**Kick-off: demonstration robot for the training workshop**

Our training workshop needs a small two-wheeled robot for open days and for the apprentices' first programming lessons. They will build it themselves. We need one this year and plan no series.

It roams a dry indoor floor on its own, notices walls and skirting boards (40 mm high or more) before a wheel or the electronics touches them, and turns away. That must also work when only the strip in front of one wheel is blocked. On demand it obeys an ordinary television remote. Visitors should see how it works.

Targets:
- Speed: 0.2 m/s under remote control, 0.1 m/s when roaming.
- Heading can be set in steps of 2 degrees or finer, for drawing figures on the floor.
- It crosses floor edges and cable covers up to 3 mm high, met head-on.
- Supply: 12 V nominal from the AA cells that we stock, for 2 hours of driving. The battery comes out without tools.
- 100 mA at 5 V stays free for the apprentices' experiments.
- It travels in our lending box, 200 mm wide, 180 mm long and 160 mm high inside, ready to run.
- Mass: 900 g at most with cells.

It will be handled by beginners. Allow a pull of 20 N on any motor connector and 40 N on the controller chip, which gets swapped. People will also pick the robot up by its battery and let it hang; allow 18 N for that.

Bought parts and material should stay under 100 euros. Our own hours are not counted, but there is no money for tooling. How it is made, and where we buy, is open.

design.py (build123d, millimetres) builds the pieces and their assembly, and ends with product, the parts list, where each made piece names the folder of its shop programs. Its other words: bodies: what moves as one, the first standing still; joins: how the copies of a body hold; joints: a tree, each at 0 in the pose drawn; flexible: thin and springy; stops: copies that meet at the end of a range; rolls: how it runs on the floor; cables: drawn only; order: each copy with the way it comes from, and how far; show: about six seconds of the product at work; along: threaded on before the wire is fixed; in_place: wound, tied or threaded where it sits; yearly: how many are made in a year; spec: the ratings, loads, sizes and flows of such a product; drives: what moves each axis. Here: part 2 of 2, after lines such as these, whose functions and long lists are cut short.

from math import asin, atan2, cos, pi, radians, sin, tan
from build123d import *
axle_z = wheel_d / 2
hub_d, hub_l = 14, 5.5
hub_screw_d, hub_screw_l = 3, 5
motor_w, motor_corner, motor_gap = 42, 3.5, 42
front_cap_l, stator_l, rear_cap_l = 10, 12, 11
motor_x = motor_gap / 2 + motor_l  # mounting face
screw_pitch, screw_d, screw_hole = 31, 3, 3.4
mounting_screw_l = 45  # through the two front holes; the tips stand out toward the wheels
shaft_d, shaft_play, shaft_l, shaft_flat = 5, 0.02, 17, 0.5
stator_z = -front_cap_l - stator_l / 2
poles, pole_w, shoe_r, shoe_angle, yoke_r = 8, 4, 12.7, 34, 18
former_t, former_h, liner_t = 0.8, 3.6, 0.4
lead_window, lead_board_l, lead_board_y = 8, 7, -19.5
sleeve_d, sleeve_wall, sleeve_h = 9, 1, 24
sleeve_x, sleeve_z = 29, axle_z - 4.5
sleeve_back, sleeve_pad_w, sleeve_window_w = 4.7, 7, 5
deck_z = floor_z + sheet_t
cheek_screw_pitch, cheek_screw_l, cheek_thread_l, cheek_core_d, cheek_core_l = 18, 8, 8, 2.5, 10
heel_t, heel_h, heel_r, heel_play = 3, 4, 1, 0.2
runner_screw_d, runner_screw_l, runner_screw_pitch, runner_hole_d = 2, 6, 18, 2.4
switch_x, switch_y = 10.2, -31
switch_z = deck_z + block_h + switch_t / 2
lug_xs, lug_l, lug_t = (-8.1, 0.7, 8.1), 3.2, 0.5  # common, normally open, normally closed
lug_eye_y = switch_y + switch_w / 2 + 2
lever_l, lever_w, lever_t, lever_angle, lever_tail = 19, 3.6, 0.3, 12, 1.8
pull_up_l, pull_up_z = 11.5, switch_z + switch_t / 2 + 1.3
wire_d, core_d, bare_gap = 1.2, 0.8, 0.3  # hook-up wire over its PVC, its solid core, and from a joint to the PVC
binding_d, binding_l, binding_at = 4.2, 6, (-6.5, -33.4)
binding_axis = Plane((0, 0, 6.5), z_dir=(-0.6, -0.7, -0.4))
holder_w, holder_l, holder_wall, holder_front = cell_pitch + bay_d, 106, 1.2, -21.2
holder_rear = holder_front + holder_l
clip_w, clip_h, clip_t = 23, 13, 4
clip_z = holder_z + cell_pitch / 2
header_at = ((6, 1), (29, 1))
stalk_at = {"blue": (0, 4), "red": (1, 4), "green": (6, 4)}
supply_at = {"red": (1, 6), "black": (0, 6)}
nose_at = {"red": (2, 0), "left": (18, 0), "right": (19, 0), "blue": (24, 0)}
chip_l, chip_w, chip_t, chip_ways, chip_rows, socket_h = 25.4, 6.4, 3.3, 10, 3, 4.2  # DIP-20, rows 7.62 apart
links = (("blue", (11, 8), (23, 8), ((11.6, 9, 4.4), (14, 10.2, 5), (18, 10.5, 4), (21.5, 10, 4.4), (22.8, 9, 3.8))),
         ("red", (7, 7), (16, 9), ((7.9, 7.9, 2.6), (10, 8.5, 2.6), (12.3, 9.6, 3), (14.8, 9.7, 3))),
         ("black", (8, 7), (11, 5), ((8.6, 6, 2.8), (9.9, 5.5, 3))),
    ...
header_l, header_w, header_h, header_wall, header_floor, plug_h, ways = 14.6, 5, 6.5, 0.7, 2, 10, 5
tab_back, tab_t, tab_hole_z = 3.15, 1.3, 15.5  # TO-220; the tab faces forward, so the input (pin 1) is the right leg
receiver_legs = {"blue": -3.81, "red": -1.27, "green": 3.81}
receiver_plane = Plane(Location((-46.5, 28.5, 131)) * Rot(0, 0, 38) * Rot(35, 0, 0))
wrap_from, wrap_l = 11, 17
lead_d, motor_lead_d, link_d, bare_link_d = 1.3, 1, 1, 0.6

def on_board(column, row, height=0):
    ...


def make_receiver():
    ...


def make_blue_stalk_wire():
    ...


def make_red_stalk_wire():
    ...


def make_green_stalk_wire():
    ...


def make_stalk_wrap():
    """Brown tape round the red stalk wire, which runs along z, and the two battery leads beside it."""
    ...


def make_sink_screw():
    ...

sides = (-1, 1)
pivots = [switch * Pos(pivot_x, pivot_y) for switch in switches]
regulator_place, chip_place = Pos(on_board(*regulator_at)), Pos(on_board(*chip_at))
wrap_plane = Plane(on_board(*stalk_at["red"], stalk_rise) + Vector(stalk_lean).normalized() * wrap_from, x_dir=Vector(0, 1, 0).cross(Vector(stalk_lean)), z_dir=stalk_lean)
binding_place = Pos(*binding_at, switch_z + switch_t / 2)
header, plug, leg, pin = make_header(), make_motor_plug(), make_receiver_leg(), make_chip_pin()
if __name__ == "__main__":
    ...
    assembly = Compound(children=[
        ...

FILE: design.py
        regulator_place * Pos(0, tab_t - tab_back, tab_hole_z) * Rot(-90, 0, 0) * make_sink_screw(),  # Sink screw-1
        *[Location(on_board(*place)) * header for place in header_at],  # Motor header
        *[Location(on_board(*place)) * plug for place in header_at],  # Motor plug
        Location(on_board(*stalk_at["blue"])) * make_blue_stalk_wire(),  # Blue stalk wire-1
        Location(on_board(*stalk_at["red"])) * make_red_stalk_wire(),  # Red stalk wire-1
        Location(on_board(*stalk_at["green"])) * make_green_stalk_wire(),  # Green stalk wire-1
        wrap_plane.location * make_stalk_wrap(),  # Stalk wrap-1
        receiver_plane.location * make_receiver(),  # Receiver-1
        *[receiver_plane.location * Pos(x, 0) * leg for x in receiver_legs.values()],  # Receiver leg
    ])


def copies(name, first, last=None):
    return [f"{name}-{k}" for k in range(first, (last or first) + 1)]


def motor_copies(n, counts):
    return [copy for name, count in counts.items() for copy in copies(f"Motor {name}", (n - 1) * count + 1, n * count)]


def cable(colour, points, d=lead_d, along=()):
    """A lead through the points, all on the frame; along gives the heading at some of them, by index."""
    points = [Vector(p) for p in points]
    runs = [(b - a).normalized() for a, b in zip(points, points[1:])]
    headings = [a + b for a, b in zip(runs[:1] + runs, runs + runs[-1:])]
    for k, heading in dict(along).items():
        headings[k] = Vector(heading)
    return {"d": d, "finish": insulation[colour], "through": [["frame", tuple(p), tuple(h.normalized())] for p, h in zip(points, headings)]}


def motor_lead(side, way, colour):
    """From the motor's lead board, up through the sleeve and over into its way of the plug."""
    start = Vector(side * (motor_x + stator_z - stator_l / 2 - former_h - former_t / 2), lead_board_y, axle_z + way * motor_lead_d)
    lane = Vector(side * sleeve_x + way * 1.05, -motor_w / 2 - sleeve_back + (-1 if way % 2 else 1), sleeve_z + sleeve_h)
    socket = on_board(header_at[side > 0][0] + way, header_at[side > 0][1], header_h)
    over = Vector((lane.X + socket.X) / 2, lane.Y + 9, socket.Z + 4)
    return cable(colour, [start, (lane.X, lane.Y, start.Z + 5.5), lane, over, socket + Vector(-0.2 * way, -4.2, 7.5), socket + Vector(0, 0, 3.3), socket], motor_lead_d,
                 {0: forward, 1: upward, 2: upward, 4: -forward, 5: -upward})


def battery_lead(colour, k):
    """From the clip, in an arc to the top of the wrap, and down through it to the board."""
    lift, lane = Vector(0, 0.3 * k, lead_d * k), lead_d * (2 - k) + 0.1
    arc = [(-clip_w / 2, holder_rear + 1, clip_z - 1), (-17, 85.6, 31), (-29, 84, 33), (-42, 78.5, 41), (-52, 66, 53), (-54, 49, 69), (-51, 33, 85)]
    top, bottom = (wrap_plane.from_local_coords((lane, 0, z)) for z in (wrap_l, 0))
    return cable(colour, [*(Vector(p) + lift for p in arc), top + Vector(-2, 6, 3), top, bottom, bottom + Vector(0, -1, -5), on_board(*supply_at[colour])],
                 along={-4: -wrap_plane.z_dir, -3: -wrap_plane.z_dir, -1: -upward})


def nose_lead(colour, pad, lane, drop, run):
    """From the board's front edge, through the binding and on to the switches."""
    bound = [binding_place.position + binding_axis.from_local_coords((cos(lane * pi / 2), sin(lane * pi / 2), end * binding_l / 2)) for end in sides]
    return cable(colour, [on_board(*nose_at[pad]), *drop, *bound, *run], wire_d, {0: upward, len(drop) + 1: binding_axis.z_dir, len(drop) + 2: binding_axis.z_dir})


def lug_end(side, k):
    return Vector(side * (switch_x + lug_xs[k]), lug_eye_y, switch_z + lug_t / 2)


upward, forward = Vector(0, 0, 1), Vector(0, -1, 0)
insulation = {"black": "#202020 plastic", "brown": "#70402a plastic", "red": "#b8403c plastic", "orange": "#dd7f3c plastic", "yellow": "#e6c86a plastic",
              "green": "#7fb070 plastic", "blue": "#4f6694 plastic", "white": "#ece4d4 plastic", "bare": "tin"}
motor = "NEMA 17 hybrid stepper motor, unipolar, 1.8 deg, 12 V 0.16 A, 0.09 Nm"
switch = "subminiature microswitch 19.8 x 10.2 x 6.4, 19 mm solderable lever, 5 A, with return spring"
holder = "battery holder for 8 AA cells, long, with springs and PP3 snap studs"
hook_up = f"PVC hook-up wire, solid {core_d} mm tinned copper core"
chip = "microcontroller ATtiny2313-20P, DIP-20, 5 V"
capacitors = ("Bulk capacitor", "Logic capacitor", "Filter capacitor")
receiver = "infrared receiver TSOP1736, 5 V"
case_parts = {"front cap": 1, "rear cap": 1, "stator": 1, "coil former": 2, "coil": poles, "lead board": 1, "bearing outer ring": 2, "wave washer": 1, "tie screw": 2}
rotor_parts = {"shaft": 1, "rotor cup": 2, "rotor magnet": 1, "rotor spacer": 2, "bearing inner ring": 2}
holder_parts = ["Cell holder-1", *copies("Holder rivet", 1, 8), *copies("Holder spring", 1, 4), *copies("Holder link", 1, 3), "Holder snap stud-1", "Holder snap socket-1"]
stalks = ["Blue stalk wire-1", "Red stalk wire-1", "Green stalk wire-1"]
pads = ["Left board pad-1", "Right board pad-1"]
hands = ((1, "left", -1, "Blue feeler-1"), (2, "right", 1, "White feeler-1"))
pull_up_end = [Vector(side * (switch_x + lug_xs[1]), lug_eye_y - pull_up_l, pull_up_z) for side in sides]

product = {
    "name": "Two-wheeled stepper robot",
    "yearly": 1,
    "pieces": {
        "Bracket": {"folder": "bracket", "material": "aluminium 5052-H32", "finish": "#303030 paint"},
        "Cheek": {"folder": "cheek", "material": "aluminium 6061-T6", "finish": "black anodised",
                  "threads": [{"male": False, "d": screw_d, "pitch": 0.5, "from": [way * cheek_screw_pitch / 2, 0, 0], "to": [way * cheek_screw_pitch / 2, cheek_thread_l, 0]} for way in sides]},
        "Runner": {"folder": "runner", "material": "acetal (POM)", "finish": "black plastic"},
        "Pack shield": {"folder": "pack_shield", "material": "PET", "finish": "clear"},
        "Nose block": {"folder": "nose_block", "material": "plywood", "finish": "#303030 paint"},
        "Wheel disc": {"folder": "wheel_disc", "material": "plywood", "finish": "#505050 paint"},
        "Tread": {"folder": "tread", "material": "rubber NR", "finish": "#d6bc98 rubber"},
        "Hub": {"folder": "hub", "material": "aluminium 6061-T6", "finish": "aluminium", "threads": [{"male": False, "d": hub_screw_d, "pitch": 0.5, "from": [0, hub_d / 2, -hub_l / 2], "to": [0, shaft_d / 2, -hub_l / 2]}]},
        "Lead sleeve": {"folder": "lead_sleeve", "material": "PETG", "finish": "#484848 plastic"},
        "Card": {"folder": "card", "material": "card", "finish": "#b08f70 paper"},
        "Left board pad": {"folder": "left_board_pad", "material": "foam", "finish": "#b08f70 foam"},
        "Right board pad": {"folder": "right_board_pad", "material": "foam", "finish": "#b08f70 foam"},
        "Board": {"folder": "board", "material": "FR4", "finish": "#ecdcb8 plastic"},
        "Heat sink": {"folder": "heat_sink", "material": "aluminium 6061-T6", "finish": "black anodised"},
        **{f"{colour.title()} feeler": {"bought": f"{hook_up}, {colour}, 240 mm, folded and twisted by hand", "material": "copper", "finish": insulation[colour], "grams": 1.3} for colour in ("blue", "white")},
        **{f"{colour.title()} stalk wire": {"bought": f"{hook_up}, {colour}, 80 mm, bent by hand", "material": "copper", "finish": insulation[colour], "grams": 0.4} for colour in stalk_at},
        "Motor front cap": {"bought": motor, "material": "aluminium A380", "finish": "aluminium", "grams": 27,
                            "threads": [{"male": False, "d": screw_d, "pitch": 0.5, "from": [x * screw_pitch / 2, y * screw_pitch / 2, 0], "to": [x * screw_pitch / 2, y * screw_pitch / 2, -front_cap_l]} for x in sides for y in sides]},
        "Motor rear cap": {"bought": motor, "material": "aluminium A380", "finish": "aluminium", "grams": 27},
        "Motor stator": {"bought": motor, "material": "electrical steel M400-50A", "finish": "#6a6a68 paint", "grams": 78},
        "Motor coil former": {"bought": motor, "material": "PBT-GF30", "finish": "white plastic", "grams": 1},
        "Motor coil": {"bought": motor, "material": "copper", "finish": "copper", "grams": 2.5},
        "Motor lead board": {"bought": motor, "material": "FR4", "finish": "green plastic", "grams": 0.2},
        "Motor bearing outer ring": {"bought": motor, "material": "bearing steel 100Cr6", "finish": "steel", "grams": 3.5},
        "Motor wave washer": {"bought": motor, "material": "spring steel", "finish": "blackened steel", "grams": 0.2},
        "Motor shaft": {"bought": motor, "material": "stainless steel 303", "finish": "steel", "grams": 7},
        "Motor rotor cup": {"bought": motor, "material": "electrical steel M400-50A", "finish": "steel", "grams": 13},
        "Motor rotor magnet": {"bought": motor, "material": "neodymium magnet", "finish": "nickel", "grams": 3.5},
        "Motor rotor spacer": {"bought": motor, "material": "PA6", "finish": "white plastic", "grams": 0.1},
        "Motor bearing inner ring": {"bought": motor, "material": "bearing steel 100Cr6", "finish": "steel", "grams": 1.5},
        "Motor tie screw": {"bought": motor, "material": "bolt steel 23MnB4", "finish": "zinc steel", "grams": 1.8},
        "Mounting screw": {"bought": f"ISO10642 M{screw_d}x{mounting_screw_l}", "finish": "zinc steel"},
        "Cheek screw": {"bought": f"ISO7380 M{screw_d}x{cheek_screw_l}"},
        "Runner screw": {"bought": f"ISO10642 M{runner_screw_d}x{runner_screw_l}"},
        "Set screw": {"bought": "ISO4026 M3x5"},
        "Nose screw": {"bought": "ISO7045 M2x20"},
        "Nose nut": {"bought": "ISO10511 M2"},
        "Sink screw": {"bought": "ISO7045 M3x5"},
        "Switch case": {"bought": switch, "material": "PBT-GF30", "finish": "black plastic", "grams": 1.4},
        "Switch lug": {"bought": switch, "material": "brass C260", "finish": "tin", "grams": 0.03},
        "Switch lever": {"bought": switch, "material": "nickel silver", "finish": "steel", "grams": 0.2},
        "Switch button": {"bought": switch, "material": "acetal (POM)", "finish": "black plastic", "grams": 0.02},
        "Pull-up resistor": {"bought": "resistor 10k 0.25 W, axial", "finish": "#c89080 paint", "grams": 0.2},
        "Nose binding": {"bought": "adhesive tape 6 mm, wound round the leads", "material": "PVC", "finish": "#8c9480 plastic", "grams": 0.05},
        "Cell holder": {"bought": holder, "material": "ABS", "finish": "black plastic", "grams": 18},
        "Holder rivet": {"bought": holder, "material": "brass C260", "finish": "nickel", "grams": 0.2},
        "Holder spring": {"bought": holder, "material": "spring steel", "finish": "nickel", "grams": 0.2},
        "Holder link": {"bought": holder, "material": "steel DC01", "finish": "nickel", "grams": 0.2},
        "Holder snap stud": {"bought": holder, "material": "brass C260", "finish": "nickel", "grams": 0.2},
        "Holder snap socket": {"bought": holder, "material": "brass C260", "finish": "nickel", "grams": 0.3},
        "Cell": {"bought": "CELL AA", "finish": "#2c2c2c paint", "grams": 23},
        "Battery clip": {"bought": "PP3 battery snap clip with leads", "material": "PVC", "finish": "black plastic", "grams": 2},
        "Pack tape": {"bought": "PVC packing tape 48 mm, wound round the pack", "material": "PVC", "finish": "#242424 plastic", "grams": 0.5, "flexible": True},
        "Pack strap": {"bought": "hook-and-loop band 12 x 150, wound round pack and tongue", "material": "PA6", "finish": "black plastic", "grams": 1, "flexible": True},
        "Chip socket": {"bought": "DIP-20 socket, 7.62 mm", "material": "PBT-GF30", "finish": "black plastic", "grams": 1.2},
        "Chip": {"bought": chip, "finish": "#383838 plastic", "grams": 1},
        "Chip pin": {"bought": chip, "material": "copper", "finish": "tin", "grams": 0.014},
        "Bulk capacitor": {"bought": "axial electrolytic capacitor 1000 uF 25 V, 13 x 25", "finish": "aluminium", "grams": 4.5},
        "Bulk capacitor sleeve": {"bought": "axial electrolytic capacitor 1000 uF 25 V, 13 x 25", "material": "PVC", "finish": "#8e8e8a plastic", "grams": 0.6},
        "Logic capacitor": {"bought": "electrolytic capacitor 470 uF 16 V, 8 x 11.5", "finish": "aluminium", "grams": 0.8},
        "Logic capacitor sleeve": {"bought": "electrolytic capacitor 470 uF 16 V, 8 x 11.5", "material": "PVC", "finish": "black plastic", "grams": 0.15},
        "Filter capacitor": {"bought": "electrolytic capacitor 47 uF 25 V, 5 x 11", "finish": "aluminium", "grams": 0.3},
        "Filter capacitor sleeve": {"bought": "electrolytic capacitor 47 uF 25 V, 5 x 11", "material": "PVC", "finish": "black plastic", "grams": 0.1},
        "Crystal": {"bought": "quartz crystal 4 MHz, HC-49/U", "material": "nickel silver", "finish": "nickel", "grams": 1},
        "Red LED": {"bought": "red LED 3 mm, 2 V 20 mA", "finish": "#a83048 plastic", "grams": 0.1},
        "Green LED": {"bought": "green LED 3 mm, 2.1 V 20 mA", "finish": "#9cf060 plastic", "grams": 0.1},
        "Regulator": {"bought": "voltage regulator L7805, TO-220, 5 V 1 A", "finish": "black plastic", "grams": 2},
        "Motor header": {"bought": "5-way shrouded pin header, 2.54 mm, 3 A", "material": "PA6", "finish": "white plastic", "grams": 0.6},
        "Motor plug": {"bought": "5-way keyed crimp plug, 2.54 mm, 3 A", "material": "PA6", "finish": "white plastic", "grams": 0.6},
        "Stalk wrap": {"bought": "brown adhesive tape, wound round the leads", "material": "PVC", "finish": "#b08f70 plastic", "grams": 0.1},
        "Receiver": {"bought": receiver, "finish": "black plastic", "grams": 0.8},
        "Receiver leg": {"bought": receiver, "material": "copper", "finish": "tin", "grams": 0.05},
    },
    "bodies": {
        "frame": ["Bracket-1"],
        **{f"{hand} wheel": [*motor_copies(n, rotor_parts), f"Hub-{n}", f"Set screw-{n}", f"Wheel disc-{n}", f"Tread-{n}"] for n, hand, *_ in hands},
        **{f"{hand} feeler": [f"Switch lever-{n}", f"Switch button-{n}", wire] for n, hand, _, wire in hands},
    },
    # Each motor stays shut on two of its tie screws; the mounting screws take the place of the other two.
    # Mounting, cheek and set screws take medium thread locker
    # The card is stuck with contact adhesive over the tops of motors and cheeks. The pads are permanent acrylic foam tape, 780 mm2 at 0.5 MPa, and surround both headers
    # The plugs and the chip hold by their spring contacts, the battery clip by its snap studs, the holder's springs under their rivets
    "joins": [
        ["Pack shield-1", "Nose block-1", "glue"],
        *[join for n, *_, wire in hands for join in (
            [f"Hub-{n}", f"Wheel disc-{n}", "press"], [f"Tread-{n}", f"Wheel disc-{n}", "glue"], [f"Lead sleeve-{n}", f"Motor rear cap-{n}", "glue"],
            [wire, f"Switch lever-{n}", "solder"], [f"Pull-up resistor-{n}", f"Switch lug-{3 * n - 1}", "solder"],
            *[["Card-1", f"{part}-{n}", "glue"] for part in ("Cheek", "Motor rear cap", "Motor stator", "Motor front cap")],
            [f"Motor header-{n}", "Board-1", "solder"], [f"Motor plug-{n}", f"Motor header-{n}", "press"])],
        ["Pack tape-1", "Cell holder-1", "glue"], ["Pack strap-1", "Cell holder-1", "tie"], ["Pack strap-1", "Bracket-1", "tie"], ["Battery clip-1", "Holder snap socket-1", "clamp"],
        *[[pad, other, "glue"] for pad in pads for other in ("Card-1", "Board-1")],
        *[[f"{part}-1", "Board-1", "solder"] for part in ("Regulator", "Chip socket", "Crystal", "Red LED", "Green LED", *capacitors)],
        ["Chip pin-1", "Chip socket-1", "press"], ["Chip pin-11", "Chip socket-1", "press"],
        *[[wire, other, "solder"] for k, wire in enumerate(stalks, 1) for other in ("Board-1", f"Receiver leg-{k}")],
        ["Stalk wrap-1", "Red stalk wire-1", "glue"], ["Nose binding-1", "Switch case-1", "glue"],
        *[[f"Holder spring-{k}", f"Holder rivet-{k}", "press"] for k in range(1, 5)],
    ],
    "joints": [
        *[{"name": f"{hand} wheel", "type": "hinge", "on": "frame", "moves": f"{hand} wheel", "at": [side * motor_x, 0, axle_z], "axis": [1, 0, 0]} for _, hand, side, _ in hands],
        *[{"name": f"{hand} feeler", "type": "hinge", "on": "frame", "moves": f"{hand} feeler", "at": tuple(pivots[n - 1].position), "axis": [0, 0, side], "range": [0, lever_angle]} for n, hand, side, _ in hands],
    ],
    # Each switch's own spring returns its feeler. Pushed on past the stop, the soft wire gives and is bent back by hand
    "stops": [{"joint": f"{hand} feeler", "at": at, "between": [f"Switch lever-{n}", f"Switch case-{n}"]} for n, hand, *_ in hands for at in (0, lever_angle)],
    # The controller ramps the step rate at 2 m/s2 at most, so that the tail stays down.
    # It roams at 100 steps a second (113 mm/s) and stops 4.3 mm after a switch trips, within the feeler's stroke; full speed is for remote control.
    "drives": [{"joint": f"{hand} wheel", "by": [f"Motor stator-{n}", f"Motor rotor cup-{2 * n}"], "rated": 0.06, "peak": 0.09, "speed": 360, "brake": False} for n, hand, *_ in hands],
    "rolls": {"along": [0, -1, 0], "wheels": [[f"{hand} wheel", f"Tread-{n}"] for n, hand, *_ in hands]},
    # Motor rail: 8 AA cells, 9.6 to 12 V, 0.7 A; clip, red and black pair, J3, resettable fuse F1 (1.1 A); the slide switch SW1 (3 A) breaks it and stops both drives.
    # Logic rail: 5 V, 30 mA, from the regulator U2, with C8 across its input. The chip is programmed in its socket, through a DIP test clip.
    # Left motor: Q1 to Q4 (0.8 A each, for 0.16 A), header J1, five leads. Right motor: Q5 to Q8, header J2, five leads.
    # Feeler switches: PD0 and PD1 by the two green leads, ground through R13 by the blue one, 5 V for their pull-ups by the red one.
    # Infrared receiver: PD2 by the green stalk wire, 5 V through R11 by the red one, ground by the blue one.
    "cables": [
        *[motor_lead(-1, way, colour) for way, colour in enumerate(("black", "brown", "red", "orange", "yellow"), -2)],
        *[motor_lead(1, way, colour) for way, colour in enumerate(("brown", "red", "orange", "yellow", "black"), -2)],
        battery_lead("red", 0), battery_lead("black", 1),
        nose_lead("red", "red", 2, [(-33.5, -11, 67), (-22, -11, 65), (-11, -13, 61), (-3.5, -17, 52.5), (-1.8, -24, 43)],
                  [(-14, -38.5, 29), (-20, -35.5, 29), (-22, -29.5, 30), (-18, -26, 31.5), (-13, -28.5, 31), pull_up_end[0] + Vector(-0.8, 0.5, 0.4)]),
        nose_lead("green", "left", 1, [(1.5, -13, 66.5), (-1.5, -18, 62), (0.5, -21, 50), (0, -26.5, 41)],
                  [(-15, -39.5, 27.5), (-21.5, -35.5, 26.5), (-22.5, -29, 27.5), (-19, -24.3, 29), (-14, -23.6, 27), lug_end(-1, 1) + Vector(-0.8, 0.3, 0)]),
        nose_lead("green", "right", 0, [(7.5, -12, 66), (11.5, -16.5, 62.5), (13, -18.5, 53), (7, -24.5, 42)],
                  [(-9, -41, 28), (-3, -43, 27), (5, -39, 28), (14, -36, 28.5), (20, -31.5, 29), (19.5, -26, 29), (14.5, -23.6, 27.5), lug_end(1, 1) + Vector(0.8, 0.3, 0)]),
        nose_lead("blue", "blue", 3, [(19, -12, 66), (20.5, -17.5, 64), (18.5, -22.3, 55), (13, -24, 45), (4, -28.5, 36.5)],
                  [(-8, -41.5, 29.5), (-2.5, -42.5, 29), (1.5, -35, 29), (2, -27.5, 28.5), lug_end(1, 0) + Vector(0, -0.5, 3.5), lug_end(1, 0)]),
        cable("blue", [lug_end(1, 0) + Vector(-0.8, 0, 0), lug_end(-1, 0) + Vector(0.8, 0, 0)], link_d),
        cable("red", [pull_up_end[0], Vector(0, pull_up_end[0].Y, pull_up_z), pull_up_end[1]], link_d),
        *[cable(colour, [on_board(*first), *(on_board(*place) for place in way), on_board(*last)], bare_link_d if colour == "bare" else link_d, {0: upward, -1: -upward})
          for colour, first, last, way in links],
    ],
    "order": [
        {"put": ["Bracket-1"]},
        {"put": ["Runner-1"], "from": [0, 0, -1], "travel": 10},
        {"put": copies("Runner screw", 1, 2), "from": [0, 0, 1], "travel": 10},
        {"put": ["Nose block-1"], "from": [0, 0, 1], "travel": 10},
        *[{"put": [f"Switch case-{n}", f"Switch lever-{n}", f"Switch button-{n}", *copies("Switch lug", 3 * n - 2, 3 * n)], "from": [0, 0, 1], "travel": 40} for n in (1, 2)],
        {"put": copies("Nose screw", 1, 4), "from": [0, 0, -1], "travel": 25},
        {"put": copies("Nose nut", 1, 4), "from": [0, 0, 1], "travel": 10},
        {"put": copies("Pull-up resistor", 1, 2), "from": [0, 0, 1], "travel": 10},
        {"put": ["Pack shield-1"], "from": [0, 1, 0], "travel": 10},
        *[step for n, hand, side, _ in hands for step in (
            {"group": f"{hand} drive", "steps": [
                {"put": motor_copies(n, case_parts) + motor_copies(n, rotor_parts)},
                {"put": [f"Cheek-{n}"], "from": [-side, 0, 0], "travel": 10},
                {"put": copies("Mounting screw", 2 * n - 1, 2 * n), "from": [-side, 0, 0], "travel": mounting_screw_l},
                {"put": [f"Lead sleeve-{n}"], "from": [0, -1, 0], "travel": 15}]},
            {"put": [f"@{hand} drive"], "from": [0, 0, 1], "travel": 55},
            {"put": copies("Cheek screw", 2 * n - 1, 2 * n), "from": [0, 0, -1], "travel": 10})],
        {"group": "pack", "steps": [
            {"put": holder_parts},
            *[{"put": [f"Cell-{2 * k + n}"], "from": [x, 0, z], "travel": 20} for k, (x, z) in enumerate(((-1, 1), (-1, -1), (1, -1), (1, 1))) for n in (1, 2)],
            {"put": ["Pack tape-1"], "in_place": "wound"}]},
        {"put": ["@pack"], "path": [[0, 0, heel_h + 1], [0, holder_l + 5, 0]]},
        {"put": ["Pack strap-1"], "in_place": "wound"},
        {"put": ["Card-1"], "from": [0, 0, 1], "travel": 10},
        {"group": "controller", "steps": [
            {"put": ["Board-1"]},
            {"put": copies("Motor header", 1, 2), "from": [0, 0, 1], "travel": 10},
            {"put": ["Chip socket-1", "Crystal-1", "Red LED-1", "Green LED-1", "Regulator-1"], "from": [0, 0, 1], "travel": 10},
            *[{"put": [f"{part}-1", f"{part} sleeve-1"], "from": [0, 0, 1], "travel": 10} for part in capacitors],
            {"put": ["Chip-1", *copies("Chip pin", 1, 2 * chip_ways)], "from": [0, 0, 1], "travel": 10},
            {"put": ["Heat sink-1"], "from": [0, 0, 1], "travel": 25},
            {"put": ["Sink screw-1"], "from": [0, 1, 0], "travel": 10},
            *[{"put": [wire], "from": [0, 0, 1], "travel": 30} for wire in stalks[::-1]],
            {"put": ["Receiver-1", *copies("Receiver leg", 1, 3)], "from": tuple(receiver_plane.y_dir), "travel": 10},
            {"put": pads, "from": [0, 0, -1], "travel": 10}]},
        {"put": ["@controller"], "from": [0, 0, 1], "travel": 15},
        {"put": copies("Motor plug", 1, 2), "from": [0, 0, 1], "travel": 8},
        {"put": ["Battery clip-1"], "from": [0, 1, 0], "travel": 10},
        {"put": ["Stalk wrap-1", "Nose binding-1"], "in_place": "wound"},
        *[step for n, hand, side, _ in hands for step in (
            {"group": f"{hand} wheel", "steps": [{"put": [f"Wheel disc-{n}"]}, {"put": [f"Hub-{n}"], "from": [-side, 0, 0], "travel": 12}, {"put": [f"Tread-{n}"], "in_place": "wound"}]},
            {"put": [f"@{hand} wheel"], "from": [side, 0, 0], "travel": 20},
            {"put": [f"Set screw-{n}"], "from": [0, 1, 0], "travel": 10})],
        {"put": ["Blue feeler-1", "White feeler-1"], "from": [0, -1, 0], "travel": 15},
    ],
    "show": [
        {"light": True, "seconds": 0.3},
        {"move": {"roll": 185}, "seconds": 1.7},
        {"move": {"left feeler": lever_angle}, "seconds": 0.4},
        {"move": {"roll": 70, "left feeler": 0}, "seconds": 1.1},
        {"move": {"roll": 210}, "seconds": 1.3},
        {"move": {"right feeler": lever_angle}, "seconds": 0.4},
        {"move": {"roll": 115, "right feeler": 0}, "seconds": 0.9},
    ],
    "spec": {"grams": 750, "volts": 12, "run_hours": 2, "size": [172, 157, None],
             "loads": [*({"on": copy, "newtons": 20, "way": [0, 0, 1]} for copy in copies("Motor header", 1, 2)), {"on": "Chip socket-1", "newtons": 40, "way": [0, 0, 1]},
                       {"on": "Runner-1", "newtons": 18, "way": [0, 1, 0], "at": [0, holder_rear + heel_play, deck_z + heel_h / 2]}]},
}
